**Hand-over note: visit to a building-materials warehouse**

The customer's pickers lift and carry sacks and boxes of up to 25 kg all shift. They lose people to tired arms and sore backs. They want an unpowered full-body lifting exoskeleton: a worn frame that takes part of the load off the arms and stands it on the floor. There is nowhere to charge anything.

What they need:

- With the load carried at waist height, at least 8 kg off the arms. At the lowest reach, at least 15 kg off them.
- While the wearer stands or walks, that weight goes to the floor and not through the spine.
- Rated loads: 300 N at each arm's support, with the trunk upright or stooped, and 600 N down each leg.
- Free squatting: knees to 110°, hips to 105°.
- Nothing higher than the wearer's head, because of the racking.
- No more than 7.5 kg.
- On and off without tools.
- Padding at legs, waist and back comes off for washing. The site is indoors and dusty, and people sweat.

What it must fit:

- Wearers of 1.70 to 1.90 m. Hip joint to knee joint is 425 to 480 mm, and knee joint to floor, in shoes, 480 to 540 mm. Each suit is set for one person, but must be resettable for another.
- Up to 350 mm across at the belt line, over workwear.
- Safety shoes with heels 100 mm wide.

We expect about 60 suits a year, built to order. To sell at their price we need a works cost of about €3,000 a suit. Volumes won't grow soon, so money sunk in tools won't come back. How it is made, and by whom, is open.

## Design

## What 25 kg asks of arms, trunk and legs

The load is 245 N. The suit must carry 78 N of it at the waist and 147 N at the lowest reach. The ratings are harder: 300 N at each arm's support at any trunk angle, and 600 N on one leg, since walking stands on one leg at a time. The legs must bear when straight and be free in a squat, with no power to switch them.

## Main choices

| Question | Chosen | Alternative | Why it loses |
|---|---|---|---|
| Taking weight from the hands | Elastic tethers from two booms over the shoulders | Springs between trunk and thighs | They help the back, but the load stays in the arms and goes down through the spine |
| Holding the leg straight | Pivots set past dead centre | Latched knee | Something must release it at every step |
| Boom | Hardened 42CrMo4 tube, 15.875 × 2 | 6061-T6 tube | 178 N m at 275 MPa needs 647 mm³ with no margin, about a 21 × 3 tube, a third thicker than the legs' |
| Leg joint blocks | Printed PA12 | Milled aluminium | Stronger, but twelve blocks a suit, each with several set-ups, work against the €3,000 |

## Tethers that pull harder lower down

Each tether has a latex tube, 11 mm outside and 6 mm bore, 170 mm long when free. Hooks, ratchet and plugs take 157 mm. At 470 mm from boom eye to wrist ring the latex is 313 mm long (84 % stretch) and pulls 45 N. At 750 mm it is stretched by 249 % and pulls 99 N. The cloth sleeve goes taut there, before the latex reaches its 300 %. A red cord through a rope ratchet sets the preload; these pulls are with it drawn right in. The two cord tails are the only lines on the suit.

## Booms that lean with the back

The booms hinge on a 10 mm axle behind the belt, so the trunk can lean from 10° back to 16° forward relative to the belt. Aluminium cradles stop them at 16°. Before that, each boom presses on a cellular polyurethane buffer.

The axle is 168 mm behind the hip joints. In carrying, 90 N × 0.168 m = 15 N m would tip the belt backward. The buffers pass 15 N m the other way, so the belt balances on the legs.

The worst boom section is just above the foot plug, where the bore is reamed to 12 mm and the section modulus is 265 mm³. The eye is 551 mm up and 217 mm forward from there, 592 mm as seen from the side. In a deep stoop 300 N × 592 mm / 265 mm³ = 670 MPa. At 38 HRC the tube yields at 1,050 MPa, 1.56 times as much. A 1.5 mm wall would leave 216 mm³ and 820 MPa: a margin of 1.28, which is thin beside a head. The usual 1.5 needs 254 mm³.

## A belt frame in torsion

One leg's 600 N acts 138 mm ahead of the frame's rear: 83 N m. The rear is 100 mm high and 4.76 mm thick, so shear is 3T/(bt²) = 110 MPa, equivalent to 190 MPa in tension. 5052 would be at its yield. 7075-T6 yields near 500 MPa. It is painted, because a powder oven would overage it.

## Legs that lock when straight

The knee pivot is 16 mm behind the tubes. In a straight leg 600 N × 16 mm = 9.6 N m presses the front faces together. Past about 4° of bend the load line has crossed the pivot and the leg is free.

Below the knee a comb hinge does the same sideways. It swings only between 5° and 12° inward, past dead centre, so the load holds it on a shoulder. The knee then stands 35 mm outside the line from hip to ankle, and the shoulders take 21 N m.

The shank tube slides 36 mm on an aluminium plunger, so the leg can lengthen as the knee bends. In stance the tube's plug, spacers and buffer stand on the plunger, and the plunger stands on a key in the ladder block.

Length settings:

- **Thigh:** 45 mm on an M10 stud and two cross holes 18 mm apart give 421 to 484 mm.
- **Knee height:** five key slots 18 mm apart and three 10 mm spacers give 474 to 576 mm, in steps of 10 mm or less.

The hip is an M10 rod end with a wide-angle ball. It turns freely and tilts 30°.

## Pieces, materials and processes for 60 suits

No made piece needs a mould or press tool beyond cheap steel-rule dies for foam and cloth. One tube diameter serves booms and legs.

| Pieces | Material | Process | What it asks of the shape |
|---|---|---|---|
| Leg blocks, cuff mounts, back clamp | PA12 | Powder printing; bearing, pin and tube seats of the leg blocks reamed | Ways out for powder; inserts or sunk nuts for screws |
| Booms | 42CrMo4 | Bent, reamed, hardened, chromed | One bend, radius 176 |
| Leg tubes, thigh plugs | Stainless 304 | Sawn; turned, welded, tapped | Thread cut after welding |
| Hip brackets, back block | 6061-T6 | Milled, anodised | Pockets with 5 mm corners |
| Plungers, shank plugs, tether plugs | 6061-T6 | Turned | Slots and cross holes come second |
| Belt frame | 7075-T6 | Laser, rolled, then drilled | Hip holes drilled after rolling, to lie in line |
| Heel bands; stirrups | 5052-H32; stainless 304 | Laser, rolled or bent | Flush nuts toward the shoe |
| Cuff shells; back plate | ABS; PP | Laser, bent hot | Flat patterns, single curves |
| Pads, straps, gloves | Foam, webbing, cloth | Cut and sewn | Flat laps at every sewn loop |

Rod ends, ratchets, hooks, ball-lock pins, buckles, buffers, latex and standard fasteners are bought.

Knee and ankle turn in flanged bronze bushes on steel sleeves. The bolt draws its washer on to the sleeve's end, which leaves 0.5 mm of float, so tightening can't pinch the joint.

## Building and servicing

1. Press bushes and sleeves into the blocks, and melt in the inserts. Build the belt round its frame.
2. Slide the booms on to the axle laid back, raise them against the buffers, and lock them with set screws. Add clamp, back plate and harness.
3. Build the legs, clamp on the cuffs, and bolt the rod ends to the hips.
4. Hang the tethers, clip on the gloves, proof-load, and set the lengths.

Ball-lock pins part each leg at knee and ankle. Belt, cuff and back pads peel off hook tape; the shells' screws lie under the cuff pads. The belt's foam border is sewn to its pad and comes off with it, while the cloth cover stays on its studs.

## Check against the brief

| Target | Verdict |
|---|---|
| 8 kg off the arms at the waist | Met with new latex: 2 × 45 N = 90 N, or 9.2 kg, with the wrists 240 mm above the hips, more if lower. Latex loses pull with use; how soon it falls below 78 N is to be tested, and sets when it is replaced |
| 15 kg at the lowest reach | Just missed in the model's squat, to be tested at full reach: 2 × 99 N = 198 N, or 20 kg, at full extension, but a wearer whose lowest reach draws the tethers out less gets less. The model's squat draws them to 607 mm: about 73 N each, just short of 15 kg even if they hang plumb. For such a reach the latex must be stiffer |
| Weight to the floor | Met standing, and in walking while the stance heel is down and the knee within about 4° of straight. Otherwise the wearer's legs carry it; will the customer accept that for part of each step? |
| 300 N per arm support | To be tested: the boom bears it by calculation, 670 against 1,050 MPa, a margin of 1.56. The whole path is to be proof-loaded |
| 600 N per leg | Missed with slack cuffs, to be tested with tight ones. By estimate the bare, bowed strut yields from about 300 N, so the rating needs both cuffs strapped tight. The whole strut, printed joints as well as tubes, must be made stiff and strong enough to bear it alone, which may add weight |
| Knees 110°, hips 105° | Met: 125° and 121° |
| Below the head | Met standing: with the trunk 10° back the top is 765 mm above the hips, 1,670 mm on the shortest wearer. Not shown in a stoop, where the booms behind the back may rise above the head; their height there must be worked out, and the customer asked what the racking allows |
| 7.5 kg | To be weighed: the pieces add up to about 6.8 kg, well over the 5.7 kg first allowed for them. Stronger leg struts, new hip joints and back springs must fit in the 0.7 kg that is left |
| Leg lengths | Met: 421 to 484 and 474 to 576 mm |
| Belt line 350, heel 100 | Met: 360 mm inside the belt; 104 mm inside the heel band, but only 101 between the instep tabs |
| No tools to put on | To be tested; buckles, hook tape and pins serve it |
| Washable padding | Met: the pads against legs, waist and back peel off, and the belt's foam border comes off with its pad |
| Dust and sweat | Not shown. The plungers are bare aluminium in stainless tubes and must be hard-anodised; slides, bushes and ratchets are then to be run in dust and salt |
| €3,000 | Not costed; prices for 60 suits must be got before release. Printed blocks, one tube size, bought fittings and no hard tooling serve it |

Two more faults stay open. The hips are free, so the load's moment about them stays with the wearer. Fore and aft that is small in carrying, but by estimate it puts some 275 N on the back plate in a deep stoop at full tether reach. Springs between trunk and thighs must be added to take a share, with a catch by which the wearer frees them for squats; how big a share is to be worked out. Sideways, on one leg, it is 90 N × 0.235 m = 21 N m, which the belt passes to the pelvis. And the hip ball tilts 30°, less than a person can spread his legs; beyond that, stud and bolt are levered. The hip needs a joint that spreads as far as the wearer does and still bears 600 N.

The model that follows has none of these changes yet. Leg struts, hip joints and back springs must be in it before anyone lifts with the suit.

design.py (build123d, millimetres) builds the pieces and their assembly, and ends with product, the parts list, where each made piece names the folder of its shop programs. Its other words: bodies: what moves as one, the first standing still; joins: how the copies of a body hold; joints: a tree, each at 0 in the pose drawn; stops: copies that meet at the end of a range; springs: their two ends; cables: drawn only; order: each copy with the way it comes from, and how far; show: about six seconds of the product at work; stands: false if it is held, hung or bolted down; slings: cloth or cord fast to two bodies; carries: the load of its use; yearly: how many are made in a year; spec: the ratings, loads, sizes and flows of such a product; tools: tool points with their payload. Part 1 of 4:

FILE: design.py
"""Passive full-body lifting exoskeleton.

Elastic tethers hang from two booms and take part of a load off the arms. Back tubes and belt frame lead it to two leg struts.
A straight strut locks past centre, forward and sideways, and stands the load on the floor, in standing and at each step of carrying; a bent one is free,
so in a squat the wearer's own legs lift. On the wearer +x is forward, +y left and +z up; a side is LEFT = 1 or RIGHT = -1.
"""
import functools
import math
from collections import namedtuple
from itertools import pairwise

from build123d import *


RIGHT, LEFT = -1, 1

Stance = namedtuple("Stance", "flex spread turn knee knee_side ankle ankle_side")
STANCE = {RIGHT: Stance(47.5, 5, 27, 22.5, -9.5, 13, 2), LEFT: Stance(73, 10, 6, 25.5, -11.5, -5, 11.5)}
RIGHT_HEEL, RIGHT_HEADING = (-404, -59), -74.5
BACK_LEAN = 10.5
# Each arm: the tether's direction, the sleeve's length and the depth of its folds, the hand's direction, its thumb side, and how the cord's tail hangs from the boom's eye
Arm = namedtuple("Arm", "pull sleeve fold hand thumb tail")
ARM = {RIGHT: Arm((-0.11, 0.06, -1), 262, 10.8, (0.66, 0.12, -0.74), (0.72, -0.35, 0.6), [(-12, -26, -123), (-20, -26, -220), (-16, -26, -270), (-2, -26, -315)]),
       LEFT: Arm((0.31, -0.03, -1), 348, 9.5, (0.52, -0.24, -0.82), (0.08, -0.93, 0.33), [(16, 26, -116), (33, 26, -177), (23, 26, -255), (2, 26, -315)])}

# ---- Skeleton
HIP_HALF = 235                 # middle of the belt to a hip centre
THIGH = 446                    # hip centre to knee pivot
KNEE_SET_BACK = 16             # the pivot lies behind the tubes, so that a straight leg locks under load
KNEE_TO_COMB = 50
DOG_LEG = 20                   # the shank stands outside the knee, clear of the calf
SHANK = 350                    # knee comb to ankle pivot
ANKLE_TO_COMB = 45
TOE_OUT = 15                   # twist between rod end and knee, set at the stud's lock nut
HIP_RANGE, HIP_TILT, BACK_RANGE = (-20, 121), 30, (-10, 16)
# The wearer's own knee and ankle end these ranges, just before the cuffs meet; only the straight knee has a stop
KNEE_RANGE, ANKLE_RANGE, COMB_SWING = (0, 125), (-50, 40), 30
# The knee comb turns between two shoulders. Both lie past its dead centre at -3, so the load always presses it on the first, 35 outside the line from hip to ankle.
# 600 N there puts 10 MPa on the shoulders and 18 MPa round the pin, in nylon that bears 42; the cuffs brace the strut as it bows.
KNEE_COMB_RANGE = (-12, -5)
# Boom eye to glove ring; hooks, ratchet, eye and plugs take 157 of it. The elastic is a latex tube, 170 long between its plugs when free and good for 300 % of stretch
# With the red cord drawn right in, it pulls 10 N at the shortest (14 %), 45 N in carrying (84 %) and 99 N at full reach (249 %), where the sleeve goes taut.
# Elastic and sleeve both hang on the red cord, so letting it out of the ratchet lengthens the tether and lessens the pull.
TETHER_RANGE = (350, 750)
PAYLOAD_KG = 25                # in the wearer's hands; his arms bear what the cords don't

# ---- Tubes and plugs
TUBE_D = 15.875
LEG_WALL, BOOM_WALL = 1.0, 2.0  # 300 N hung plumb on a boom in a full stoop gives 670 MPa; hardened to 38 HRC it yields at 1,050
SOCKET_D, SLIDE_D = 16, 16.4   # reamed where a tube is clamped, as printed where it slides
LEG_SEAT_D, BOOM_SEAT_D = 14, 12  # the tubes' ends are reamed for their plugs
PLUG_PLAY = 0.1                # in the booms, the bond line of the retaining compound
PLUG_PIN_D, LOAD_PIN_D, PLUG_PIN_L = 3, 5, 16  # through both walls; driven before the compound cures, they clock the plugs
PLUG_DEPTH, TIP_DEPTH, FOOT_DEPTH, PLUG_BORE = 12, 30, 40, 9

# ---- Hip: female M10 rod end with a necked ball for wide tilt, on an M8 bolt
ROD_END_D, ROD_END_W, ROD_END_L, BALL_D, BALL_W = 26, 8, 43, 19, 22
ROD_SHANK_D, ROD_COLLAR_D, ROD_FLATS = 14, 17, 15
# A stud of class 10.9 is run tight on to the floor of its thread. It sets the thigh's length: its bare neck can be 0 to 45 long, with 10 still in the tube's plug.
# Levered against the end of the ball's tilt, the stud bears 50 N m, the bolt 47 and the tube 35, which is 160 N or more at the cuff.
STUD_D, STUD_PITCH, STUD_L, STUD_IN, NECK_L, LOCK_NUT_T, PLUG_FLANGE = 10, 1.5, 80, 20, 7, 5, 3
THIGH_TOP = ROD_END_L + NECK_L + LOCK_NUT_T + PLUG_FLANGE
BRACKET_W, BRACKET_T, BRACKET_TOP = 22, 15, 132  # 600 N at the ball gives 65 MPa at the lower screw
BRACKET_SCREWS = (71, 120)
HIP_WASHER_T, HIP_BOSS_T, HIP_BOLT_L, HIP_BOLT_THREAD = 1.6, 22, 45, 22
POCKET_W, POCKET_R, POCKET_FLOOR, BRACKET_POCKETS = 14, 5, 4, ((80, 111), (12, 36))
# Countersunk sleeve nuts are pressed flush into the belt frame on a straight knurl, and dowel the brackets and the back block
SLEEVE_NUT_D, SLEEVE_NUT_HEAD, SLEEVE_NUT_L, SLEEVE_NUT_THREAD, DOWEL_D, DOWEL_DEPTH = 9, 13, 15, 6, 9.2, 11

# ---- Joint blocks
BLOCK_W, BLOCK_T = 48, 24
BLOCK_REAR, BLOCK_CORNER, EDGE = 15, 25, 0.8   # tube axis to a knee block's rear face; its round front corner
KNEE_TOP, KNEE_BOSS_R, THIGH_SOCKET = 92, 22, 66
LOWER_L, LOWER_STEP, SHANK_SOCKET = 78, 32, 48
LUG_L, LUG_W, LUG_H, SLIT, LUG_SCREW_X, LUG_SCREW_Z = 38, 14, 11, 1.5, 5, 9
# A sunk screw crosses each socket and its tube: it bears the strut's load and clocks the tube. A second hole in the thigh tube shortens the thigh.
CROSS_Z, CROSS_D, CROSS_L, CROSS_SINK, THIGH_STEP = 24, 5.2, 40, 3, 18
THIGH_TUBE_L = THIGH - KNEE_TOP + THIGH_SOCKET - THIGH_STEP - THIGH_TOP
BUFFER_X, BUFFER_SEAT = 38, 2.6
KNEE_HOLLOW, KNEE_HOLLOW_AT, POWDER_HOLE_D = (16, 14, 48), (37, 0, 34), 4
PIP_D, PIP_DEPTH, PIP_X, PIP_Z = 3, 2, 28, (-5, -22)  # small blind holes in the knee link's outer and front face
# Lap joints of knee and ankle
LAP_GAP, LAP_PLAY, END_FLOAT, PIVOT_BOLT_L = 1, 0.5, 0.5, 16
SLEEVE_HEX, SLEEVE_HEAD_T = 19.05, 3
SLEEVE_D, PIVOT_THREAD, RUN_FIT, PRESS_FIT = 14, 10, 0.06, 0.09
BUSH_D, BUSH_FLANGE_D, BUSH_FLANGE_T, THRUST_D = 17, 21, 1.5, 36
RUN_OUT_D, RUN_OUT_L, PIVOT_WASHER_T = 10.5, 3.5, 1.6           # room for the end of the bolt's thread
LAP_T = (BLOCK_T - LAP_GAP) / 2
# Comb hinges
FINGER_W, FINGER_PITCH, FINGER_PLAY, COMB_ROOT = 6, 13, 0.5, 12.5
COMB_PIN_D, COMB_PIN_L = 6, 50
COMB_RELIEF, FINGER_R = 5, 4                    # the knee comb's shoulders begin so far from its middle
COMB_X = BLOCK_W / 2 - BLOCK_REAR               # middle of the knee comb, ahead of the tubes
# Ladder block and length key
LADDER_TOP, LADDER_SLOTS, SLOT_PITCH, FIRST_SLOT, SLOT_PLAY = 133, 5, 18, 16, 0.5
KEY_W, KEY_H, KEY_HEAD_W, KEY_HEAD_H, KEY_HEAD_T, KEY_L, KEY_TAP = 32, 10, 36, 13, 3, 23.8, 10
KEY_Z = LADDER_TOP - FIRST_SLOT - (LADDER_SLOTS - 1) * SLOT_PITCH
RUNG_LEAD, RUNG_LEAD_L = 1, 3.5                 # a cone of 16 degrees leads into each rung
# A plunger is locked in the key, and the shank tube slides on its stem. In stance the knee block stands on the stem's end, by a plug, three spacers and a buffer
# Wearers of 1,680 to 1,930 need a thigh of 421 to 484 and a knee 476 to 546 above the floor. Stud and second hole give 421 to 484; key and spacers 474 to 576, in steps of 10 or less.
SHANK_TRAVEL, STEM_SLOT_W, STEM_D, STEM_END = 36, 5.3, 13.4, 9
SHANK_SPACERS, SHANK_STEP, SPACER_HEX, SPACER_THREAD, SPACER_STUD = 3, 10, 8, 5, 6
SHANK_BUFFER_D, SHANK_BUFFER_H, BUFFER_BASE_T, BUFFER_ROOM = 12, 8, 1, 3   # 600 N is 6 MPa on it, and squeezes it by 1.6
# A solid dowel through both walls runs in the stem's slot, and only keeps the leg captive and clocked; its ends are shut in the calf clamp
SHANK_PIN_D, SHANK_PIN_L, SHANK_PIN_HOLE, SHANK_PIN_PLAY = 5, 24, 5.1, 0.5
PLUNGER_TAIL_D, PLUNGER_TAIL_L, KEY_HOLE_D, PLUNGER_BODY = 10, 13, 10.2, 37
KEY_TOP, SHANK_TUBE_Z = KEY_Z + KEY_H / 2, LADDER_TOP + 1
SHANK_TUBE_L = SHANK - LOWER_L + SHANK_SOCKET - SHANK_TUBE_Z

# ---- Heel stirrup, for a work shoe's heel 100 wide
HEEL_BLOCK_H, STIRRUP_T, STIRRUP_W, STIRRUP_R, GROUND_PAD_T = 54, 1.52, 44, 2.5, 3
SOLE_WINDOW, SOLE_WINDOW_X = (92, 30), 79      # under the heel
HEEL_H = HEEL_BLOCK_H + STIRRUP_T + GROUND_PAD_T
SHOE_W, SHOE_ROOM = 100, 2                     # room on each side, for the instep tabs; the nuts lie flush
BAND_T, BAND_H, BAND_SEAT_H, BAND_Z, BAND_FRONT, BAND_BEND_X = 3.04, 20, 32, -34, 62, -30
HEEL_SCREWS, HEEL_SCREW_SEAT = ((-11, -26), (11, -26), (0, -42)), 7
SOLE_SCREW_X, EAR_X, EAR_L, EAR_W, EAR_BAR = 14, 42, 18, 32, 6.5
INSTEP_W, INSTEP_RISE, INSTEP_LEAN, INSTEP_TAB_SPAN, INSTEP_NECK, INSTEP_TAIL = 20, 45, 20, 27, 30, 50

# ---- Cuffs
Cuff = namedtuple("Cuff", "radius height shell_height front rear gap slots")
THIGH_CUFF = Cuff(78, 120, 92, 34, 98, (62, 128), (4, 7))
CALF_CUFF = Cuff(58, 110, 80, 25, 88, (51, 84), (2, 6))
THIGH_CLAMP_Z, CALF_CLAMP_Z = 280, 152           # under the hip and under the knee comb
CUFF_FLAT, CUFF_DROP, STAND_OFF, CUFF_SCREW_Z, SHELL_SCREW_L = 24, 10, 35, 8, 10
SHELL_T, CUFF_PAD_T, SHELL_FRONT, SHELL_REAR, END_BAR, STRAP_SLOT = 2.5, 5, 28, 22, 10, 5
CLAMP_H, CAP_T, CLAMP_SCREW_X = 18, 16, 16.5
LINER_T, LINER_SQUEEZE, LINER_GAP = 2, 0.4, 60   # the halves close solid on a rubber liner
CUFF_STRAP_W, CUFF_LOOP_SPAN, CUFF_LOOP_BAR, CUFF_TAB_SPAN, CUFF_LOOP_TURN, STRAP_END = 50, 13, 3, 27, 35, 50
PATCH_L, PATCH_H = 60, 62                        # hook tape on the pad, which keeps the strap in place
VENT_W, VENT_L, VENT_PITCH = 3.5, 14, 8
POST_W, RAIL_L, RAIL_T, RAIL_H, RAIL_SLOT_W, RAIL_SLOT_L, RAIL_PITCH = 16, 92, 14, 16, 4.5, 9, 7.5

# ---- Belt, from the middle between the hips
BELT_Z, BELT_H, FRAME_H, FRAME_LOBE = 100, 130, 76, 4
# The frame carries the load to the hips in torsion, most at the rear: 600 N on a strut gives 200 MPa, in 7075 that yields at 500.
FRAME_T, FRAME_RUN = 4.76, ((90, 100), (175, 60), (215, 60), (247, FRAME_H))  # distance from its middle, and height
WING_SLOT_L, WING_PITCH, WING_ROWS, WING_HOLE_D, WING_HOLE_PITCH = 12, (17, 7.5), 7, 6, 22
STITCH_W, STITCH_DEPTH, STITCH_Z, STITCH_S = 0.8, 0.3, 45, 150
BELT_HALF, BELT_BACK, BELT_CORNER, BELT_FRONT_R, BELT_SIDE = 185, 136, 103, 138, 51   # inside the frame
FRAME_WRAP, FRAME_TAIL, PAD_WRAP, PAD_TAIL = 26, 26, 44, 14
BELT_PAD_T, BORDER_T, CLOTH_T, BINDING_W, SEAM_GAP, COVER_END = 5, 5, 1, 9, 0.8, -14
BELT_REAR = 2 * (BELT_HALF - BELT_CORNER)
BELT_SIDE_X = BELT_CORNER - BELT_BACK            # where the belt's flat sides begin
STUD_X, STUD_Z, SPACER_D, SPACER_L = -22, 123, 12, 12
BELT_STRAP_W, BELT_TAB_SPAN, BELT_BUCKLE_SPAN, BELT_BUCKLE_TURN = 38, 48, 22, 35
BELLY, BELLY_R, BELT_TAIL = Vector(15, 0), 150, Vector(205, -80)

# ---- Back block, booms, clamp and plate; heights from the pivot of the booms
BACK_PIVOT = (-168, 0, 116)
BACK_BLOCK_FOOT, BACK_BLOCK_HEAD, BACK_FLANGE_T, BACK_FLANGE_W = (-20, -32), (2, 38), 2, 60
CRADLE_T, CRADLE_Z, CRADLE_R, BACK_POCKET = 15, 33, 8.5, (17, 34, 18)
BACK_SCREWS, BACK_SCREW_SINK_D = ((144, 25), (94, 40)), 11   # height above the hips, and length
# Under its cradle each boom presses into a block of cellular polyurethane, at every lean, so there is nothing to set
# The pair passes 15 N m to the belt upright (26 % of squeeze), 23 at 10.5 degrees and 35 at the cradles (48 %). In carrying, that balances the belt on the struts;
# the hips are free, so the load's moment about them stays with the wearer: 17 N on the back plate, and more in a stoop.
BOOM_BUFFER_W, BOOM_BUFFER_H, BOOM_BUFFER_FREE, BOOM_BUFFER_Z, BOOM_BUFFER_DENT = 16, 22, 25, 18, 5
AXLE_D, AXLE_L, AXLE_GROOVE_D, AXLE_GROOVE_W, AXLE_SCREW_L = 10, 56, 9, 5, 8
BOOM_HALF, BOOM_SPLAY, BOOM_FOOT, BOOM_START, BOOM_PIN_Z, BOOM_FLANGE = 20.5, 35, 14, 8, 16, 2
BOOM_RISE, BOOM_R, BOOM_BEND, BOOM_TIP = 436, 176, 98, 50
FOAM_D, FOAM_BORE, FOAM_CAP, FOAM_SEAMS, TIP_TAP, TIP_DRILL, TIP_PIN = 38, 15.4, 9, 5, 15, 19, 24
BACK_CLAMP_Z, BACK_CLAMP_W, BACK_CLAMP_H, BACK_CLAMP_T, CLAMP_GAP = 351, 72, 22, 14, 1.5
BACK_NUT_SEAT, PLATE_SCREW_Y = 8, 31
PLATE_HOLES, PLATE_HOLE_PITCH = 3, 18
BACK_PLATE_T, BACK_PLATE_W, BACK_PLATE_TOP, BACK_PLATE_CORNER, BACK_PAD_T = 4, 130, 400, 22, 5
BACK_PLATE_RUN, BACK_PLATE_TAIL = [(206, 20, 60), (96, -20, 60)], 62
TOP_SLOT, TOP_SLOT_LEAN, RIB_SLOT = (46, 383), 29, (55, 210)

# ---- Harness; a run lists (flat before the bend, angle, inner radius, skew) for the left side
WEB_T, WEB_W, CHEST_W, LOOP_R = 1.5, 25, 20, 2
SEWN_LAP, HEM, PLY_GAP, JOGGLE, JOGGLE_R = 20, 10, 0.5, 45, 2   # a folded end steps down on to the strap, and is bar-tacked along its lap
LOCK_SPAN, BUCKLE_SPAN, INSTEP_SPAN, LOCK_TAB_L = 20, 44, 28, 48
SHOULDER_W, SHOULDER_T, CUSHION_W, CUSHION_T = 68, 3, 52, 5
UPPER_RUN, UPPER_TAIL = [(46, -50, 30, -19), (17, 176, LOOP_R, 0)], 40
SHOULDER_RUN = [(38, -57, 50, -1), (13, -37, 120, -10), (30, -28, 150, 15), (55, -30, 90, 35), (40, -39, 90, 34)]
SHOULDER_VEER, SHOULDER_TAIL, END_LOCK_TURN = (217, 220), 64, 36
LOWER_TAIL, LOWER_RUN, LOWER_SEAM = [(20, -40, 70, -20), (50, 165, LOOP_R, 0)], [(13, 9, 20, -16)], (33, 26)
RIB_RUN, RIB_TAIL, RIB_END = [(26, -43, 30, 18), (72, -47, 70, -15)], [(20, 174, LOOP_R, 0), (45, 105, 40, -50), (19, 110, 50, -4)], 27
FRONT_RUN, FRONT_LAST = [(18, -47, 70, 22)], (32, 90)
CHEST_BUCKLE, CHEST_SEAM, CHEST_TAIL = (292, 306), 75, (55, 166, LOOP_R)

# ---- Tethers and gloves
EYE_R, EYE_WIRE, EYE_RISE = 8.5, 4, 12.5
EYE_THREAD, EYE_SHANK, EYE_COLLAR, EYE_SHIM = 8, 13, 15, 0.5   # the shim is chosen so that the eye seats upright
HOOK_L, HOOK_W, HOOK_WIRE, BARREL_L, LINK_PLAY = 40, 18, 4, 10, 0.4
RING_R, RING_WIRE, D_RING_R, D_RING_LEG = 7.5, 3, 9.5, 6
RATCHET_D, RATCHET_W, RATCHET_L, WHEEL_R, LEVER_L, LEVER_W = 25, 16, 43, 6.5, 21, 6
CORD_D, TAIL_LEAN, TAIL_TIP, TAIL_CRIMP = 8, 15, 40, (11, 4)
# The plug at each end has two seats, each behind a bead that its crimped ring can't pass: the outer for the sleeve, the inner for the elastic
BARB_L, BARB_D, BEAD_D, BEADS, BEAD_W, BEAD_RAMP, CORD_EYE_THREAD, CORD_EYE_SHANK = 24, 13, 16, (8, 21), 1.5, 1.8, 6, 10
CRIMP_W, CRIMP_T, SLEEVE_RING_Z, ELASTIC_RING_Z, ELASTIC_RING_D = 6, 0.7, 1.2, 13, 15.2
CORD_STOP_D, CORD_STOP_L, CORD_HOLE_D, CORD_SQUEEZE, STOP_SEAT_D, STOP_SEAT_L = 11, 12, 8.5, 0.8, 11.2, 13   # a sleeve is swaged on the red cord's end
ELASTIC_D, ELASTIC_BORE, ELASTIC_FREE = 11, 6, 170
GLOVE_T, GLOVE_L, GLOVE_R, GLOVE_SIDE, GLOVE_TOP, GLOVE_FLARE = 2, 156, 17, 46, 18, 640
THUMB_D, THUMB_AT, WRAP_T, WRIST_WRAP, PALM_BAND = 42, 30, 2, (-70, -10), (56, 72)
EDGE_SEAM, BOX_SEAM = 5, (15, 19)                # stitches of the gloves' bound edges, and of the tabs on the shoulder straps
RING_TAB_W, RING_TAB_SEAM, RING_TAB_NECK, RING_TAB_AT = 15, 26, (18, 45, 6), -42
FOLDS, FOLD_ROOT, SLEEVE_T, SLEEVE_CUFF, SLEEVE_CUFF_D = 22, 6.5, 0.6, 34, 21

# ---- Clearance holes (ISO 273) and seats of inserts and flush nuts
CLEAR = {4: 4.5, 5: 5.5, 6: 6.6, 8: 9}
FLUSH_NUT_D, FLUSH_NUT_L = 7.4, 3               # its hexagon head sinks into the band's inner face, and the sheet flows into its undercut; both are left off
INSERT_L = 8


def sin(degrees):
    return math.sin(math.radians(degrees))


def cos(degrees):
    return math.cos(math.radians(degrees))


def frame(origin, z_dir, x_dir=None):
    """A place with its z along z_dir, and its x as near to x_dir as can be."""
    z = Vector(z_dir).normalized()
    return Location(Plane(origin, x_dir=x_dir and Vector(x_dir) - z * z.dot(Vector(x_dir)), z_dir=z))


def point(place, x=0, y=0, z=0):
    return (place * Pos(x, y, z)).position


def way(place, x=0, y=0, z=0):
    return (point(place, x, y, z) - place.position).normalized()


# ---- Sheet, cloth and webbing: a flat blank and its bends
Bend = namedtuple("Bend", "line angle radius allowance centre")
Flat = namedtuple("Flat", "start shift fold")


class Blank:
    """A blank that runs along +x with its underside on z = 0. Positive bends fold up.

    run: (flat before the bend, angle, inner radius, skew); tail: the flat after the last bend;
    veer: (from, radius) where its middle line curves to the left; side mirrors skews and veer.
    """

    def __init__(self, thickness, run=(), tail=0, veer=None, side=LEFT):
        self.thickness, self.tail, self.veer, self.side = thickness, tail, veer, side
        self.place, self.bends, self.straights, self.flats = Location(), [], [], [Flat(0, Location(), Location())]
        for step in run:
            self.bend(*step)

    def k(self, radius):
        return 0.38 if radius <= self.thickness else 0.43 if radius <= 3 * self.thickness else 0.5

    def allowance(self, angle, radius):
        return math.radians(abs(angle)) * (radius + self.k(radius) * self.thickness)

    def spine(self, s):
        if not self.veer or s <= self.veer[0]:
            return Pos(s, 0)
        start, radius = self.veer[0], self.side * self.veer[1]
        return Pos(start, radius) * Rot(0, 0, math.degrees((s - start) / radius)) * Pos(0, -radius)

    def fold(self, line, angle, radius, start, shift=Location()):
        allowance, centre = self.allowance(angle, radius), radius + self.thickness if angle > 0 else -radius
        turn = line * Pos(0, 0, centre) * Rot(0, -angle, 0) * Pos(-allowance, 0, -centre) * line.inverse()
        self.bends.append(Bend(line, angle, radius, allowance, centre))
        self.flats.append(Flat(start, shift, self.flats[-1].fold * turn))

    def bend(self, straight, angle, radius, skew=0):
        start, allowance = self.flats[-1].start + straight, self.allowance(angle, radius)
        along = allowance / cos(skew)
        self.straights.append(straight)
        self.fold(self.spine(start + along / 2) * Rot(0, 0, self.side * skew) * Pos(-allowance / 2, 0), angle, radius, start + along)
        return self

    def aim(self, straight, heading, radius):
        """A bend after which the strap runs along heading."""
        to = way(self.on(-1).inverse(), *heading)
        skew = math.degrees(math.atan(to.Y / (to.X - 1)))
        return self.bend(straight, math.degrees(math.atan2(to.Z, to.X * cos(skew) + to.Y * sin(skew))), radius, self.side * skew)

    def land(self, face, radius):
        """A bend after which the strap lies on the plane of face."""
        local = self.on(-1).inverse() * face
        up = way(local, z=1)
        skew = math.degrees(math.atan(up.Y / up.X))
        angle = math.degrees(math.atan2(-up.X * cos(skew) - up.Y * sin(skew), up.Z))
        trial = Blank(self.thickness, [(0, angle, radius, skew)])
        return self.bend((local.position - trial.on(1).position).dot(up) / up.X, angle, radius, self.side * skew)

    def mark(self, flat, s=0):
        """The place in the flat blank that lies s after the start of that flat."""
        return self.flats[flat].shift * self.spine(self.flats[flat].start + s)

    def on(self, flat, s=0):
        """The same place on the underside of the bent and fitted piece."""
        return self.place * self.flats[flat].fold * self.mark(flat, s)

    def end(self, flat):
        return self.on(flat, [*self.straights, self.tail][flat])

    def fit(self, flat, s, place):
        """Moves the piece so that this place of it lies at place."""
        self.place = place * (self.flats[flat].fold * self.mark(flat, s)).inverse()
        return self

    def layer(self, thickness, height, climb=None):
        """A second layer round the same bends, its underside so high above this one's; in the square bend numbered climb it rises on to its own first turn."""
        other, shift = Blank(thickness, (), self.tail, self.veer, self.side), Location()
        other.place, other.straights = self.place * Pos(0, 0, height), self.straights
        for index, ((line, angle, _, allowance, centre), flat) in enumerate(zip(self.bends, self.flats[1:])):
            rise = (thickness + PLY_GAP) * (index == climb)
            height += rise
            radius = centre - height - thickness if angle > 0 else height - centre
            after = shift * line * Pos(other.allowance(angle, radius) - allowance - rise, 0) * line.inverse()
            other.fold(shift * line, angle, radius, flat.start, after)
            shift = after
        return other

    @property
    def length(self):
        return self.mark(-1, self.tail).position.X


def laced(start, posts, end, thickness):
    """Webbing in the plane z = 0, sewn round an end bar of that thickness at start, and led to end round posts: (centre, radius), positive for a turn to the left."""
    stops = [(start, 0), *((centre, radius + WEB_T * (radius > 0)) for centre, radius in posts), (end, 0)]
    legs = []
    for (a, ra), (b, rb) in pairwise(stops):
        span = Vector(b.X - a.X, b.Y - a.Y)
        legs.append((math.degrees(math.atan2(span.Y, span.X) - math.asin((rb - ra) / span.length)), math.sqrt(span.length ** 2 - (rb - ra) ** 2)))
    run = [(length, (after - before) % math.copysign(360, radius), abs(radius)) for ((before, length), (after, _)), (_, radius) in zip(pairwise(legs), posts)]
    heading = legs[0][0]
    return looped(run, legs[-1][1], END_BAR, thickness / 2).fit(-1 - len(run), 0, frame(start, (-sin(heading), cos(heading), 0), (cos(heading), sin(heading), 0)))


def rolled(zone, bend, floor, top):
    """One bend, between two heights in the stock: a sector of a drum, trimmed to the part of the blank that lies in it."""
    def lift(p, z):
        turn = bend.angle * p.X / bend.allowance
        return Vector((bend.centre - z) * sin(turn), p.Y, bend.centre - (bend.centre - z) * cos(turn))

    box = zone.bounding_box()
    spare = 0 if abs(zone.area - bend.allowance * box.size.Y) < 0.001 else 1
    low, high = box.min.Y - spare, box.max.Y + spare
    section = Face(Wire.make_polygon([(0, low, floor), (0, high, floor), (0, high, top), (0, low, top)]))
    drum = Solid.revolve(section, abs(bend.angle), Axis((0, 0, bend.centre), (0, -bend.angle, 0)))
    if not spare:
        return drum
    knives = []
    for edge in zone.edges():
        steps = max(8, int(abs(bend.angle) * edge.bounding_box().size.X / bend.allowance / 8))
        points = [edge @ (i / steps) for i in range(steps + 1)]
        if min(max(abs(p.X - end) for p in points) for end in (0, bend.allowance)) > 0.0001:
            rails = [Edge.make_spline([lift(p, z) for p in points], parameters=list(range(steps + 1))) for z in (floor - 0.3, top + 0.3)]
            knives.append(Face.make_surface_from_curves(*rails))
    inside = lift(inner_point(zone), (floor + top) / 2)
    return next(bit for bit in drum.split(Compound(knives), keep=Keep.ALL) if bit.is_inside(inside))


def inner_point(face):
    corners, triangles = face.tessellate(0.1)
    a, b, c = max(([corners[i] for i in triangle] for triangle in triangles), key=lambda t: (t[1] - t[0]).cross(t[2] - t[0]).length)
    return (a + b + c) / 3


def bend_zone(bend):
    return Face.make_rect(bend.allowance, 170, Plane(bend.line * Pos(bend.allowance / 2, 0)))


def bent(blank, outline, layer=None):
    """The piece that this outline gives when it is cut from the blank's stock and bent; layer: only between these two heights."""
    bits, (floor, top) = [], layer or (0, blank.thickness)
    for face in outline.cut(*map(bend_zone, blank.bends)).faces():
        before = [point(bend.line.inverse(), *inner_point(face)).X < 0 for bend in blank.bends]
        bits.append(Solid.extrude(face, (0, 0, top - floor)).moved(blank.flats[[*before, True].index(True)].fold * Pos(0, 0, floor)))
    for bend, flat in zip(blank.bends, blank.flats):
        for zone in (outline.intersect(bend_zone(bend)) or Compound()).faces():
            bits.append(rolled(zone.moved(bend.line.inverse()), bend, floor, top).moved(flat.fold * bend.line))
    with BuildPart() as piece:
        add(bits[0].fuse(*bits[1:], tol=0.0001) if len(bits) > 1 else bits[0])
    return piece.part


def stitched(blank, outline, seams):
    """A bent piece with a line of stitches sunk into its outer face along each seam."""
    skin = (blank.thickness - STITCH_DEPTH, blank.thickness + STITCH_DEPTH)
    rows = [bent(blank, Face(Wire([seam]).offset_2d(STITCH_W / 2)), skin) for seam in seams]
    with BuildPart() as piece:
        add(bent(blank, outline))
        add(rows, mode=Mode.SUBTRACT)
    return piece.part


def box_seams(middle, length, height):
    """Four rows of stitches, which stop just short of the corners."""
    corners = [point(middle, x * length / 2, y * height / 2) for x, y in ((-1, -1), (1, -1), (1, 1), (-1, 1), (-1, -1))]
    return [Edge.make_line(a + (b - a).normalized(), b - (b - a).normalized()) for a, b in pairwise(corners)]


def joggle(radius):
    """The slant that brings the ply behind a fold down on to the strap, and the length of strap that this takes."""
    arcs = 2 * JOGGLE_R + WEB_T
    slant = (2 * radius - PLY_GAP - arcs * (1 - cos(JOGGLE))) / sin(JOGGLE)
    return slant, arcs * sin(JOGGLE) + slant * cos(JOGGLE)


def looped(run, tail, bar=3, radius=LOOP_R, lap=SEWN_LAP, side=LEFT):
    """Webbing whose start is folded round a bar of that width and lapped back on the run; where the first straight is too short, the lap lies beyond the first bend."""
    slant, step = joggle(radius)
    straight, angle, inner, skew = (*run[0], 0)[:4] if run else (tail, 0, 0, 0)
    room = straight - bar - step
    lead = [(lap, -JOGGLE, JOGGLE_R)] if room >= lap else [(lap, -angle, inner - math.copysign(WEB_T + PLY_GAP, angle), -skew), (room, -JOGGLE, JOGGLE_R)]
    return Blank(WEB_T, [*lead, (slant, JOGGLE, JOGGLE_R), (bar, 180, radius), *run], tail, side=side)


def close_loop(blank, straight, bar=3, radius=LOOP_R, lap=SEWN_LAP):
    """Ends a run in the same way."""
    blank.tail = lap
    return blank.bend(straight, 180, radius).bend(bar, JOGGLE, JOGGLE_R).bend(joggle(radius)[0], -JOGGLE, JOGGLE_R)


def closed_tab(span, radius, lap):
    """A ring of webbing round two bars span apart; its ends overlap on the outer side, and are sewn there."""
    return Blank(WEB_T, [(span - 2, 180, radius + (WEB_T + PLY_GAP) / 2), (span, 180, radius)], lap)


def hinged(bar, radius, angle):
    """A buckle turned about the bar that lies in the fold at this place."""
    return bar * Pos(0, 0, WEB_T + radius) * Rot(0, angle, 0) * Pos(0, 0, -WEB_T - radius)


# ---- Where the links stand
Leg = namedtuple("Leg", "rod_end thigh upper link lower shank ladder ankle foot")


def leg_chain(side, hips):
    stance = STANCE[side]
    thigh = hips * Pos(0, side * HIP_HALF, 0) * Rot(0, -stance.flex, 0) * Rot(side * stance.spread, 0, 0) * Rot(0, 0, side * stance.turn)
    upper = thigh * Pos(-KNEE_SET_BACK, 0, -THIGH)
    link = upper * Rot(0, stance.knee, 0)
    lower = link * Pos(KNEE_SET_BACK, 0, -KNEE_TO_COMB) * Rot(side * stance.knee_side, 0, 0)
    shank = lower * Pos(0, side * DOG_LEG, 0)
    ladder = shank * Pos(0, 0, -SHANK)
    ankle = ladder * Rot(0, -stance.ankle, 0)
    foot = ankle * Pos(0, 0, -ANKLE_TO_COMB) * Rot(side * stance.ankle_side, 0, 0)
    return Leg(thigh * Rot(0, 0, -side * TOE_OUT), thigh, upper, link, lower, shank, ladder, ankle, foot)


SIDES = (RIGHT, LEFT)
HIPS = Pos(*RIGHT_HEEL, HEEL_H) * Rot(0, 0, RIGHT_HEADING) * leg_chain(RIGHT, Location()).foot.inverse()
LEG = {side: leg_chain(side, HIPS) for side in SIDES}
BACK = HIPS * Pos(BACK_PIVOT) * Rot(0, BACK_LEAN, 0)
BOOM = {side: BACK * Pos(0, side * BOOM_HALF, 0) * Rot(0, 0, side * BOOM_SPLAY) for side in SIDES}
BOOM_END = Pos(BOOM_R, 0, BOOM_RISE) * Rot(0, BOOM_BEND, 0) * Pos(-BOOM_R, 0, BOOM_TIP)


# ---- Where the harness runs
Harness = namedtuple("Harness", "upper top_lock top_tab shoulder cushion end_tab end_lock lower rib sliders rib_lock front chest")
LOCK_TAB = looped([], LOCK_TAB_L)


def harness(side):
    """Shoulder strap, rib strap and chest strap of one side; their undersides face the wearer."""
    inner = BACK_CLAMP_T + BACK_PLATE_T + WEB_T
    top_slot = BACK * frame((inner, side * TOP_SLOT[0], TOP_SLOT[1]), (-1, 0, 0), (0, side * sin(TOP_SLOT_LEAN), cos(TOP_SLOT_LEAN)))
    upper = looped(UPPER_RUN, UPPER_TAIL, 17, side=side).fit(-3, 0, top_slot)
    top_lock = upper.end(-2)
    top_tab = top_lock * Pos(LOCK_SPAN, 0, 0)
    shoulder = Blank(SHOULDER_T, SHOULDER_RUN, SHOULDER_TAIL, SHOULDER_VEER, side).fit(0, 0, top_tab * Pos(0, 0, -SHOULDER_T - CUSHION_T))
    cushion = shoulder.layer(CUSHION_T, SHOULDER_T)
    end_lock = cushion.on(-1, SHOULDER_TAIL - 36) * Rot(0, 0, -side * END_LOCK_TURN) * Pos(LOCK_TAB_L / 2, 0, CUSHION_T)

    lower = looped(LOWER_TAIL + LOWER_RUN, LOWER_SEAM[1], 2, WEB_T, HEM, side).fit(-2, 0, end_lock * Pos(LOCK_SPAN, 0, 0))
    outward = Vector(-cos(LOWER_SEAM[0]), side * sin(LOWER_SEAM[0]), 0)
    lower.land(HIPS * frame(Vector(BELT_SIDE_X, side * BELT_REAR / 2, 0) + outward * (BELT_CORNER + BORDER_T + CLOTH_T - 0.3), outward), 15)

    rib_slot = BACK * frame((inner, side * RIB_SLOT[0], RIB_SLOT[1]), (-1, 0, 0), (0, side, 0))
    rib = looped(RIB_RUN + RIB_TAIL, 0, 11, side=side).fit(-6, 0, rib_slot)
    rib_lock, sliders = rib.end(-4), (upper.on(-3, 34), rib.on(-5, 50), lower.end(-2) * Pos(-20, 0, 0))
    close_loop(rib, RIB_END, 2, WEB_T, HEM)
    front = looped(FRONT_RUN, 0, side=side).fit(-2, 0, rib_lock * Pos(LOCK_SPAN, 0, 0))
    front.aim(FRONT_LAST[0], way(BACK, y=-side), FRONT_LAST[1])
    close_loop(front, abs(point(BACK.inverse() * front.on(-1)).Y) - BUCKLE_SPAN / 2)

    chest_buckle = BACK * frame((CHEST_BUCKLE[0], side * BUCKLE_SPAN / 2, CHEST_BUCKLE[1]), (1, 0, 0), (0, side, 0))
    chest = Blank(WEB_T, [CHEST_TAIL], CHEST_SEAM, side=side).fit(1, 0, chest_buckle).land(cushion.on(3) * Pos(0, 0, CUSHION_T), 60)
    return Harness(upper, top_lock, top_tab * LOCK_TAB.on(-1).inverse(), shoulder, cushion, end_lock * Rot(0, 0, 180) * LOCK_TAB.on(-1).inverse(),
                   end_lock, lower, rib, sliders, rib_lock, front, chest)


# ---- Where belt, cuffs, stirrups, tethers and gloves lie
def belt_layer(thickness, inner, front=None):
    """A band round the waist from right to left, so far outside the frame's inner face; front: (angle, flat) of its wings."""
    corners = [(BELT_SIDE if front else COVER_END - BELT_SIDE_X, -90, BELT_CORNER + inner), (BELT_REAR, -90, BELT_CORNER + inner)]
    rear = frame((-BELT_BACK - inner, 0, BELT_Z), (-1, 0, 0), (0, 1, 0))
    if not front:
        return Blank(thickness, corners, corners[0][0]).fit(1, BELT_REAR / 2, HIPS * rear)
    wrap, tail = front
    return Blank(thickness, [(tail, -wrap, BELT_FRONT_R + inner), *corners, (BELT_SIDE, -wrap, BELT_FRONT_R + inner)], tail).fit(2, BELT_REAR / 2, HIPS * rear)


def belt_strap():
    """From the left wing across the belly and back through the buckle."""
    wing = lambda s, z: point(BELT_LEVEL.inverse() * BELT_FRAME.on(4, s), z=z)
    buckle = point(BELT_LEVEL.inverse() * BELT_BUCKLE, BELT_BUCKLE_SPAN, 0, WEB_T + LOOP_R)
    strap = laced(wing(FRAME_TAIL - END_BAR, -WEB_T), [(wing(FRAME_TAIL + 32, -WEB_T - 20), -20), (BELLY, -BELLY_R), (buckle, LOOP_R)], BELT_TAIL, FRAME_T)
    return strap.fit(0, 0, BELT_LEVEL * strap.place)


BELT_LEVEL = HIPS * Pos(0, 0, BELT_Z)
BELT_FRAME = belt_layer(FRAME_T, 0, (FRAME_WRAP, FRAME_TAIL))
BELT_PAD = belt_layer(BELT_PAD_T, -BELT_PAD_T, (PAD_WRAP, PAD_TAIL))
BELT_BORDER = BELT_PAD.layer(BORDER_T, BELT_PAD_T)
BELT_BINDING = BELT_PAD.layer(CLOTH_T, BELT_PAD_T + BORDER_T)
BELT_COVER = belt_layer(CLOTH_T, BORDER_T)
BELT_TAB = closed_tab(BELT_TAB_SPAN, LOOP_R, BELT_TAB_SPAN - END_BAR - 2).fit(1, 0, BELT_FRAME.on(0, END_BAR) * Rot(0, 0, 180) * Pos(0, 0, -WEB_T))
BELT_BUCKLE = hinged(BELT_TAB.end(1), LOOP_R, BELT_BUCKLE_TURN)
BELT_STRAP = belt_strap()
BACK_PLATE = Blank(BACK_PLATE_T, BACK_PLATE_RUN, BACK_PLATE_TAIL).fit(0, 0, BACK * frame((BACK_CLAMP_T, 0, BACK_PLATE_TOP), (1, 0, 0), (0, 0, -1)))
BACK_PAD = BACK_PLATE.layer(BACK_PAD_T, BACK_PLATE_T)
BACK_CLAMP = BACK * Pos(0, 0, BACK_CLAMP_Z)
HARNESS = {side: harness(side) for side in SIDES}

Wrap = namedtuple("Wrap", "shell pad binding tab loop strap")


@functools.cache
def cuff_wrap(cuff):
    """The layers of a cuff round the limb's axis z; its stand-off is toward +y."""
    outside = lambda radius: frame((0, radius, 0), (0, 1, 0), (1, 0, 0))
    shell = Blank(SHELL_T, [(SHELL_REAR, -cuff.rear, cuff.radius), (CUFF_FLAT, -cuff.front, cuff.radius)], SHELL_FRONT).fit(1, CUFF_FLAT / 2, outside(cuff.radius))
    inner = cuff.radius - CUFF_PAD_T
    pad = Blank(CUFF_PAD_T, [(6, cuff.gap[1] - 180, inner), (CUFF_FLAT, -180, inner), (CUFF_FLAT, -cuff.gap[0], inner)], BINDING_W + 1.5).fit(2, CUFF_FLAT / 2, outside(inner))
    bar = CUFF_LOOP_BAR / 2
    tab = closed_tab(CUFF_TAB_SPAN, bar, CUFF_TAB_SPAN - 2).fit(1, 0, shell.on(0, END_BAR) * Rot(0, 0, 180) * Pos(0, 0, -WEB_T))
    loop = tab.end(1) * Pos(0, 0, WEB_T + bar) * Rot(0, CUFF_LOOP_TURN, 0)
    tip = lambda s, z: point(shell.on(2, SHELL_FRONT + s), z=z)
    front, rear, first = Vector(CUFF_FLAT / 2, 0), Vector(-CUFF_FLAT / 2, 0), cuff.radius + CLOTH_T
    second = first + WEB_T + SEAM_GAP
    posts = [(tip(7, -WEB_T - 10), -10), (front, -first), (rear, -first), (point(loop, CUFF_LOOP_SPAN), bar), (rear, second), (front, second)]
    end = point(Pos(front) * Rot(0, 0, STRAP_END - 90), second + WEB_T, 8)
    return Wrap(shell, pad, pad.layer(CLOTH_T, CUFF_PAD_T), tab, loop, laced(tip(-END_BAR, -WEB_T), posts, end, CUFF_LOOP_BAR))


# Each cuff: its side, its sizes, its clamp on the tube (+y outward) and its middle
Mount = namedtuple("Mount", "side cuff clamp middle")


def cuff_mount(side, cuff, tube, drop):
    clamp = tube * Pos(0, 0, -drop)
    middle = clamp * Pos(0, -side * (STAND_OFF + SHELL_T + cuff.radius), -CUFF_DROP) * Rot(90 - 90 * side, 0, 0)
    return Mount(side, cuff, clamp * Rot(0, 0, 90 - 90 * side), middle)


THIGH_MOUNTS = [cuff_mount(side, THIGH_CUFF, LEG[side].thigh, THIGH_CLAMP_Z) for side in SIDES]
CALF_MOUNTS = [cuff_mount(side, CALF_CUFF, LEG[side].shank, CALF_CLAMP_Z) for side in SIDES]
MOUNTS = THIGH_MOUNTS + CALF_MOUNTS

LINER = Blank(LINER_T, [(1, 360 - LINER_GAP, TUBE_D / 2 - LINER_SQUEEZE / 2)], 1)
LINER.fit(0, 1, Rot(0, 0, 90 + LINER_GAP / 2) * frame((TUBE_D / 2 - LINER_SQUEEZE / 2 + LINER_T, 0, 0), (-1, 0, 0), (0, 1, 0)))
GROOVE_R = TUBE_D / 2 + LINER_T - LINER_SQUEEZE

SHOE_OUT = SHOE_W + 2 * (SHOE_ROOM + BAND_T)
BAND = {side: Blank(BAND_T, [(BAND_FRONT - BAND_BEND_X, 180, SHOE_W / 2 + SHOE_ROOM)], BAND_FRONT - BAND_BEND_X)
        .fit(0, 0, LEG[side].foot * frame((BAND_FRONT, -side * BLOCK_T / 2, BAND_Z), (0, -side, 0), (-1, 0, 0))) for side in SIDES}
STIRRUP = Blank(STIRRUP_T, [(BLOCK_T + SHOE_OUT - STIRRUP_R, 90, STIRRUP_R)], BAND_Z + BAND_H / 2 + HEEL_BLOCK_H - STIRRUP_R)
SOLE = {side: LEG[side].foot * frame((0, side * BLOCK_T / 2, -HEEL_BLOCK_H - STIRRUP_T), (0, 0, 1), (0, -side, 0)) for side in SIDES}
INSTEP_TAB = closed_tab(INSTEP_TAB_SPAN, LOOP_R, INSTEP_TAB_SPAN - 2)
INSTEP_R = (SHOE_OUT / 2 - BAND_T + LOOP_R - (INSTEP_SPAN + INSTEP_NECK) * sin(INSTEP_LEAN)) / cos(INSTEP_LEAN) - LOOP_R - WEB_T
# Sewn on the buckle; its other end is drawn through the ladder lock
INSTEP_STRAP = looped([(INSTEP_NECK, 2 * INSTEP_LEAN - 180, INSTEP_R), (INSTEP_NECK, 174, LOOP_R)], INSTEP_TAIL)
# The middles of the outer and the inner ear of each heel band
EARS = {side: [LEG[side].foot * frame((EAR_X, -side * inward, BAND_Z), (0, side * face, 0), (cos(INSTEP_RISE), 0, sin(INSTEP_RISE)))
               for face, inward in ((1, BLOCK_T / 2), (-1, BLOCK_T / 2 + SHOE_OUT))] for side in SIDES}


def band_holes(side):
    """Flush nuts in the flat band, each with its flat: heel block, then stirrup."""
    return [*((0, BAND_FRONT - x, side * (BAND_Z - z)) for x, z in HEEL_SCREWS), (1, -BAND_BEND_X, 0)]


Glove = namedtuple("Glove", "body wrap tab ring")
RING_TAB = looped([RING_TAB_NECK], RING_TAB_SEAM, lap=RING_TAB_SEAM)


def glove(side):
    """The hand points along +x with the thumb up, and the glove flares toward the knuckles. Its body is one turn, sewn shut in the palm.
    The wraps go a turn and a third: hook tape on their last 90 mm closes over the back of the hand, and draws the glove tight."""
    skew = math.degrees((GLOVE_TOP + math.pi / 2 * (GLOVE_R + GLOVE_T / 2)) / 2 / GLOVE_FLARE)
    half, reach = GLOVE_SIDE / 2 - PLY_GAP, GLOVE_R + GLOVE_TOP / 2
    run = lambda *straights: [(straight, -90, GLOVE_R, skew * (-1) ** i) for i, straight in enumerate(straights)]
    body = Blank(GLOVE_T, run(half, GLOVE_TOP, GLOVE_SIDE, GLOVE_TOP), half, (0, GLOVE_FLARE), side)
    body.fit(2, GLOVE_SIDE / 2, frame((0, side * reach, 0), (0, side, 0), (0, 0, -1)))
    turns = Blank(GLOVE_T, run(GLOVE_SIDE - 4, GLOVE_TOP, GLOVE_SIDE, GLOVE_TOP, GLOVE_SIDE), GLOVE_TOP - 4, (0, GLOVE_FLARE), side)
    wrap = turns.fit(2, GLOVE_SIDE / 2, frame((0, -side * reach, 0), (0, -side, 0), (0, 0, 1))).layer(WRAP_T, GLOVE_T, climb=3)
    seam = wrap.on(3, GLOVE_TOP / 2) * Pos(0, -side * RING_TAB_AT, WRAP_T) * Rot(0, 0, -90 * side)
    tab = seam * RING_TAB.end(-1).inverse()
    return Glove(body, wrap, tab, tab * RING_TAB.on(-2) * Rot(0, 0, 180) * Pos(0, 0, WEB_T + LOOP_R))


GLOVE = {side: glove(side) for side in SIDES}
Tether = namedtuple("Tether", "eye swing top_hook ratchet sleeve cord_eye hook wrist hand")
HOOK_REACH = HOOK_L - HOOK_WIRE
RING_IN_HOOK = (HOOK_WIRE + RING_WIRE) / 2 + LINK_PLAY


def tether(side):
    """From the boom's eye down to the glove; z points up the tether."""
    arm = ARM[side]
    eye = BOOM[side] * BOOM_END * Pos(0, 0, BOOM_FLANGE + EYE_SHIM)
    up = -Vector(arm.pull)
    hang = way(eye.inverse(), *arm.pull)
    swing = frame(point(eye * Pos(0, 0, EYE_RISE), *Vector(hang.X, 0, hang.Z).normalized() * EYE_R), up, way(eye, y=-1))
    top_hook = swing * Pos(0, 0, (EYE_WIRE + HOOK_WIRE) / 2 + LINK_PLAY)
    ratchet = top_hook * Pos(0, 0, RING_IN_HOOK - HOOK_REACH) * Rot(0, 0, 90 + 90 * side)
    sleeve = ratchet * Pos(0, 0, -RATCHET_L)
    thumb = frame((0, 0, 0), arm.hand, arm.thumb)
    hand = frame((0, 0, 0), way(thumb, x=1), arm.hand)
    ring = hand * GLOVE[side].ring
    cord_eye = frame(point(sleeve, z=-arm.sleeve), up, way(ring, y=1).cross(up))
    hook = cord_eye * Pos(0, 0, RING_IN_HOOK - 2 * RING_R - RING_WIRE / 2)
    wrist = hook * Pos(0, 0, RING_IN_HOOK - HOOK_REACH)
    return Tether(eye, swing, top_hook, ratchet, sleeve, cord_eye, hook, wrist, Pos(wrist.position - point(ring, D_RING_LEG + D_RING_R)) * hand)


TETHER = {side: tether(side) for side in SIDES}


def facing(place, side, y, x=0, z=0, outward=1):
    """A place on a leg, y outside its middle, whose z points outward (or inward)."""
    return place * frame((x, side * y, z), (0, side * outward, 0), (1, 0, 0))


# Each lap joint: its side, the upper and the lower part
Pivot = namedtuple("Pivot", "side upper lower")
PIVOTS = [pivot for side, leg in LEG.items() for pivot in (Pivot(side, leg.upper, leg.link), Pivot(side, leg.ladder, leg.ankle))]
COMBS = [fork * frame((x - BLOCK_W / 2, 0, -drop), (1, 0, 0), (0, 1, 0)) for leg in LEG.values()
         for fork, x, drop in ((leg.link, KNEE_SET_BACK + COMB_X, KNEE_TO_COMB), (leg.ankle, 0, ANKLE_TO_COMB))]
SOCKET_FRONT = BLOCK_W - BLOCK_REAR - CROSS_SINK

CROSS_SEATS = [tube * frame((SOCKET_FRONT, 0, z), (1, 0, 0)) for leg in LEG.values()
               for tube, z in ((leg.thigh, KNEE_TOP - THIGH - CROSS_Z), (leg.shank, CROSS_Z - LOWER_L))]
LUGS = [(side, tube * Pos(-BLOCK_REAR - LUG_SCREW_X, 0, z + step)) for side, leg in LEG.items()
        for tube, z in ((leg.thigh, KNEE_TOP - THIGH - LUG_L / 2), (leg.shank, LUG_L / 2 - LOWER_L)) for step in (-LUG_SCREW_Z, LUG_SCREW_Z)]


# ---- Features that many pieces share
BASE = (Align.CENTER, Align.CENTER, Align.MIN)
TOP = (Align.CENTER, Align.CENTER, Align.MAX)
START = (Align.MIN, Align.CENTER)
CORNER = (Align.MIN, Align.MIN)
FLIP = Rot(180, 0, 0)


def bore(at, toward, d, depth, lead=0.5):
    """A hole from at along toward, with a lead-in."""
    mouth = Plane(at, z_dir=toward)
    add(Solid.make_cylinder(d / 2, depth, mouth), mode=Mode.SUBTRACT)
    if lead:
        add(Solid.make_cone(d / 2 + lead, d / 2, lead, mouth), mode=Mode.SUBTRACT)


def hexagon(plane, across, height, mode=Mode.ADD, rotation=0):
    with BuildSketch(plane, mode=Mode.PRIVATE) as section:
        RegularPolygon(across / 2, 6, major_radius=False, rotation=rotation)
    extrude(section.sketch, height, mode=mode)


def turned(profile):
    """A round piece from its half section, as (radius, z)."""
    with BuildPart() as piece:
        with BuildSketch(Plane.XZ):
            Polygon(*profile, align=None)
        revolve(axis=Axis.Z)
    return piece.part


def wire_along(path, d):
    with BuildPart() as piece:
        with BuildSketch(Plane(path @ 0, z_dir=path % 0)):
            Circle(d / 2)
        sweep(path=path)
    return piece.part


def lap_pocket(radius, half):
    """Room for the other lap, in the outer (1) or the inner (-1) half of a block."""
    bore((0, -half * LAP_GAP / 2, 0), (0, half, 0), 2 * (radius + LAP_PLAY), BLOCK_T, lead=0)


def pivot_seat():
    """The inner lap holds the sleeve, with its hexagon head sunk."""
    bore((0, SLEEVE_HEAD_T - BLOCK_T / 2, 0), (0, 1, 0), SLEEVE_D, LAP_T - SLEEVE_HEAD_T, lead=0.3)
    hexagon(Plane.XZ.offset(BLOCK_T / 2), SLEEVE_HEX + SLOT_PLAY, -SLEEVE_HEAD_T, Mode.SUBTRACT)


def pivot_eye():
    """The outer lap holds the bush."""
    bore((0, BLOCK_T / 2 - BUSH_FLANGE_T, 0), (0, -1, 0), BUSH_D, LAP_T)
    bore((0, BLOCK_T / 2, 0), (0, -1, 0), BUSH_FLANGE_D + SLOT_PLAY, BUSH_FLANGE_T, lead=0)


def round_finger():
    """A finger of the ankle comb, seen along the pin, with its tip up."""
    with BuildSketch(mode=Mode.PRIVATE) as finger:
        Circle(BLOCK_T / 2)
        Rectangle(BLOCK_T, COMB_ROOT, align=(Align.CENTER, Align.MAX))
    return finger.face()


def shouldered_finger():
    """A finger of the knee comb. Under load the square inner shoulder of its tip stands on the floor of its slot; the bevelled outer one ends the swing back."""
    half, swing = BLOCK_T / 2, KNEE_COMB_RANGE[1] - KNEE_COMB_RANGE[0]
    bevel = [(y, (COMB_ROOT - y * sin(swing)) / cos(swing)) for y in (half, COMB_RELIEF)]
    with BuildSketch(mode=Mode.PRIVATE) as finger:
        Polygon((-half, -COMB_ROOT), (half, -COMB_ROOT), *bevel, (-COMB_RELIEF, COMB_ROOT), (-half, COMB_ROOT), align=None)
        fillet(finger.vertices().group_by(Axis.X)[-1].sort_by(Axis.Y)[-1], FINGER_R)
    return finger.face()


def comb_fork(x, z, finger):
    """Gives a block's lower end the outline of a finger, and cuts three slots."""
    with BuildSketch(mode=Mode.PRIVATE) as corners:
        Rectangle(2 * BLOCK_T, BLOCK_T, align=(Align.CENTER, Align.MIN))
        add(finger, mode=Mode.SUBTRACT)
    extrude(Plane((x, 0, z), x_dir=(0, 1, 0), z_dir=(-1, 0, 0)) * corners.sketch, BLOCK_W, both=True, mode=Mode.SUBTRACT)
    with Locations(*((x + i * FINGER_PITCH, 0, z + COMB_ROOT) for i in (-1, 0, 1))):
        Box(FINGER_W + 2 * FINGER_PLAY, 2 * BLOCK_T, 2 * BLOCK_T, align=TOP, mode=Mode.SUBTRACT)
    bore((x - BLOCK_W / 2, 0, z), (1, 0, 0), COMB_PIN_D, BLOCK_W)


def comb_tongue(x, finger, lean=0):
    """Three fingers that stand on a block's top face."""
    for i in (-1, 0, 1):
        extrude(Plane.YZ.offset(x + i * FINGER_PITCH) * finger.rotate(Axis.Z, lean), FINGER_W / 2, both=True)
    bore((x - FINGER_PITCH - FINGER_W / 2, 0, 0), (1, 0, 0), COMB_PIN_D, 2 * FINGER_PITCH + FINGER_W)


def tube_socket(x, y, mouth, inward, depth):
    """A slit socket with a clamp lug at the rear, for two M4 screws with sunk nuts, and an insert at the front for the cross screw."""
    middle = Vector(x - BLOCK_REAR, y, mouth + inward * LUG_L / 2)
    with BuildSketch(Plane(middle, x_dir=(1, 0, 0), z_dir=(0, -1, 0)), mode=Mode.PRIVATE) as lug:
        RectangleRounded(2 * LUG_H, LUG_L, 5)
    extrude(lug.sketch, LUG_W / 2, both=True)
    bore((x, y, mouth), (0, 0, inward), SOCKET_D, depth, lead=0.8)
    with Locations(middle):
        Box(2 * BLOCK_REAR, SLIT, LUG_L + 12, mode=Mode.SUBTRACT)
    for z in (-LUG_SCREW_Z, LUG_SCREW_Z):
        screw = middle + Vector(-LUG_SCREW_X, LUG_W / 2, z)
        bore(screw, (0, -1, 0), CLEAR[4], LUG_W, lead=0)
        hexagon(Plane(screw - Vector(0, LUG_W, 0), x_dir=(1, 0, 0), z_dir=(0, 1, 0)), 7.3, 3.2, Mode.SUBTRACT, rotation=30)
    seat = (x + SOCKET_FRONT, y, mouth + inward * CROSS_Z)
    bore(seat, (1, 0, 0), 8, CROSS_SINK, lead=0)
    bore(seat, (-1, 0, 0), 6, INSERT_L + 1, lead=0.3)
    bore(seat, (-1, 0, 0), CROSS_D, CROSS_L + 1.5, lead=0)


def handed(piece, side):
    """Pieces are drawn for the left side."""
    with BuildPart() as result:
        add(piece.part if side == LEFT else mirror(piece.part, Plane.XZ, mode=Mode.PRIVATE))
    return result.part


def side_edges(piece):
    return [edge for face in piece.faces().filter_by(Axis.Y) for edge in face.edges()]


# ---- Milled blocks of the belt
BRACKET_SEAT, BRACKET_BOSS = BELT_HALF + FRAME_T - HIP_HALF, -BALL_W / 2 - HIP_WASHER_T
POCKET_FLOORS = (BRACKET_SEAT + BRACKET_T - POCKET_FLOOR, BRACKET_BOSS - POCKET_FLOOR)


def bracket_profile():
    """Seen from the front, as (y, z) from the hip centre; the round end is still square."""
    seat, boss, knee, shin = BRACKET_SEAT, BRACKET_BOSS, BRACKET_SCREWS[0] - 11, 26
    with BuildSketch() as profile:
        Polygon((seat, BRACKET_TOP), (seat, knee - 4), (boss - HIP_BOSS_T, shin - 4), (boss - HIP_BOSS_T, -BRACKET_W / 2), (boss, -BRACKET_W / 2),
                (boss, shin + 12), (seat + BRACKET_T, knee + 2), (seat + BRACKET_T, BRACKET_TOP), align=None)
        fillet([v for v in profile.vertices() if 0 < v.Y < knee - 10], 30)
        fillet([v for v in profile.vertices() if abs(v.Y - knee - 2) < 0.01], 9)
    return profile.face()


def make_hip_bracket():
    """The hip centre is the origin; the bracket steps out from the belt frame to the rod end, whose bolt is screwed into it."""
    with BuildPart() as piece:
        extrude(Plane.YZ * bracket_profile(), BRACKET_W / 2, both=True)
        with BuildSketch(Plane.XZ):
            Circle(BRACKET_W / 2)
            Rectangle(BRACKET_W, 2 * BRACKET_TOP, align=(Align.CENTER, Align.MIN))
        extrude(amount=HIP_HALF, both=True, mode=Mode.INTERSECT)
        for (low, high), floor in zip(BRACKET_POCKETS, POCKET_FLOORS):
            with BuildSketch(Plane.XZ.offset(-floor)):
                with Locations((0, (low + high) / 2)):
                    RectangleRounded(POCKET_W, high - low, POCKET_R)
            extrude(amount=floor - BRACKET_SEAT, mode=Mode.SUBTRACT)
        for z in BRACKET_SCREWS:
            bore((0, BRACKET_SEAT, z), (0, 1, 0), CLEAR[6], BRACKET_T, lead=0)
            bore((0, BRACKET_SEAT, z), (0, 1, 0), DOWEL_D, DOWEL_DEPTH)
        bore((0, BRACKET_BOSS, 0), (0, -1, 0), 8, HIP_BOSS_T)
    return piece.part


BACK_SEAT = -BELT_BACK - FRAME_T - BACK_PIVOT[0]
BACK_SCREW_TIP = -BELT_BACK - 5 - BACK_PIVOT[0]
BACK_POCKET_Z = sum(z for z, _ in BACK_SCREWS) / 2 - BACK_PIVOT[2]


def make_back_block():
    """The axle is the y axis. The tubes bear on the buffers on its flange, and at the end of their lean lie in the cradles:
    300 N on each boom in a stoop puts 5 kN (64 MPa) on a cradle and 6 kN on the lower screw. Backward nothing in the block stops them."""
    top, bottom, web, flange = BACK_BLOCK_HEAD[1], BACK_BLOCK_FOOT[1], BLOCK_T / 2, BACK_FLANGE_W / 2
    seat = Plane.YZ.offset(BACK_SEAT)
    with BuildPart() as piece:
        with BuildSketch(Plane.XZ):
            Polygon(BACK_BLOCK_FOOT, (BACK_SEAT, bottom), (BACK_SEAT, top), BACK_BLOCK_HEAD, align=None)
        extrude(amount=web, both=True)
        with BuildSketch(seat):
            with Locations((0, bottom)):
                Rectangle(BACK_FLANGE_W, top - bottom, align=(Align.CENTER, Align.MIN))
        extrude(amount=-BACK_FLANGE_T)
        with BuildSketch(seat) as tee:
            half = [(web, bottom), (web, CRADLE_Z), (flange, CRADLE_Z), (flange, top)]
            Polygon(*half, *((-y, z) for y, z in half[::-1]), align=None)
            fillet([v for v in tee.vertices() if abs(v.X) < web + 1 and v.Y > 0], CRADLE_R)
        extrude(amount=-CRADLE_T)
        with Locations(*(Pos(0, side * BOOM_HALF) * Rot(0, BACK_RANGE[1], 0) for side in SIDES)):
            Cylinder(TUBE_D / 2 + 0.02, 3 * top, mode=Mode.SUBTRACT)
        with BuildSketch(seat):
            with Locations((0, BACK_POCKET_Z)):
                RectangleRounded(*BACK_POCKET[:2], POCKET_R)
        extrude(amount=-BACK_POCKET[2], mode=Mode.SUBTRACT)
        bore((0, -web, 0), (0, 1, 0), AXLE_D, BLOCK_T)
        for z, length in BACK_SCREWS:
            head = (BACK_SCREW_TIP - length, 0, z - BACK_PIVOT[2])
            bore(head, (1, 0, 0), CLEAR[6], length, lead=0)
            bore(head, (-1, 0, 0), BACK_SCREW_SINK_D, length, lead=0)
            bore((BACK_SEAT, 0, z - BACK_PIVOT[2]), (-1, 0, 0), DOWEL_D, DOWEL_DEPTH)
    return piece.part
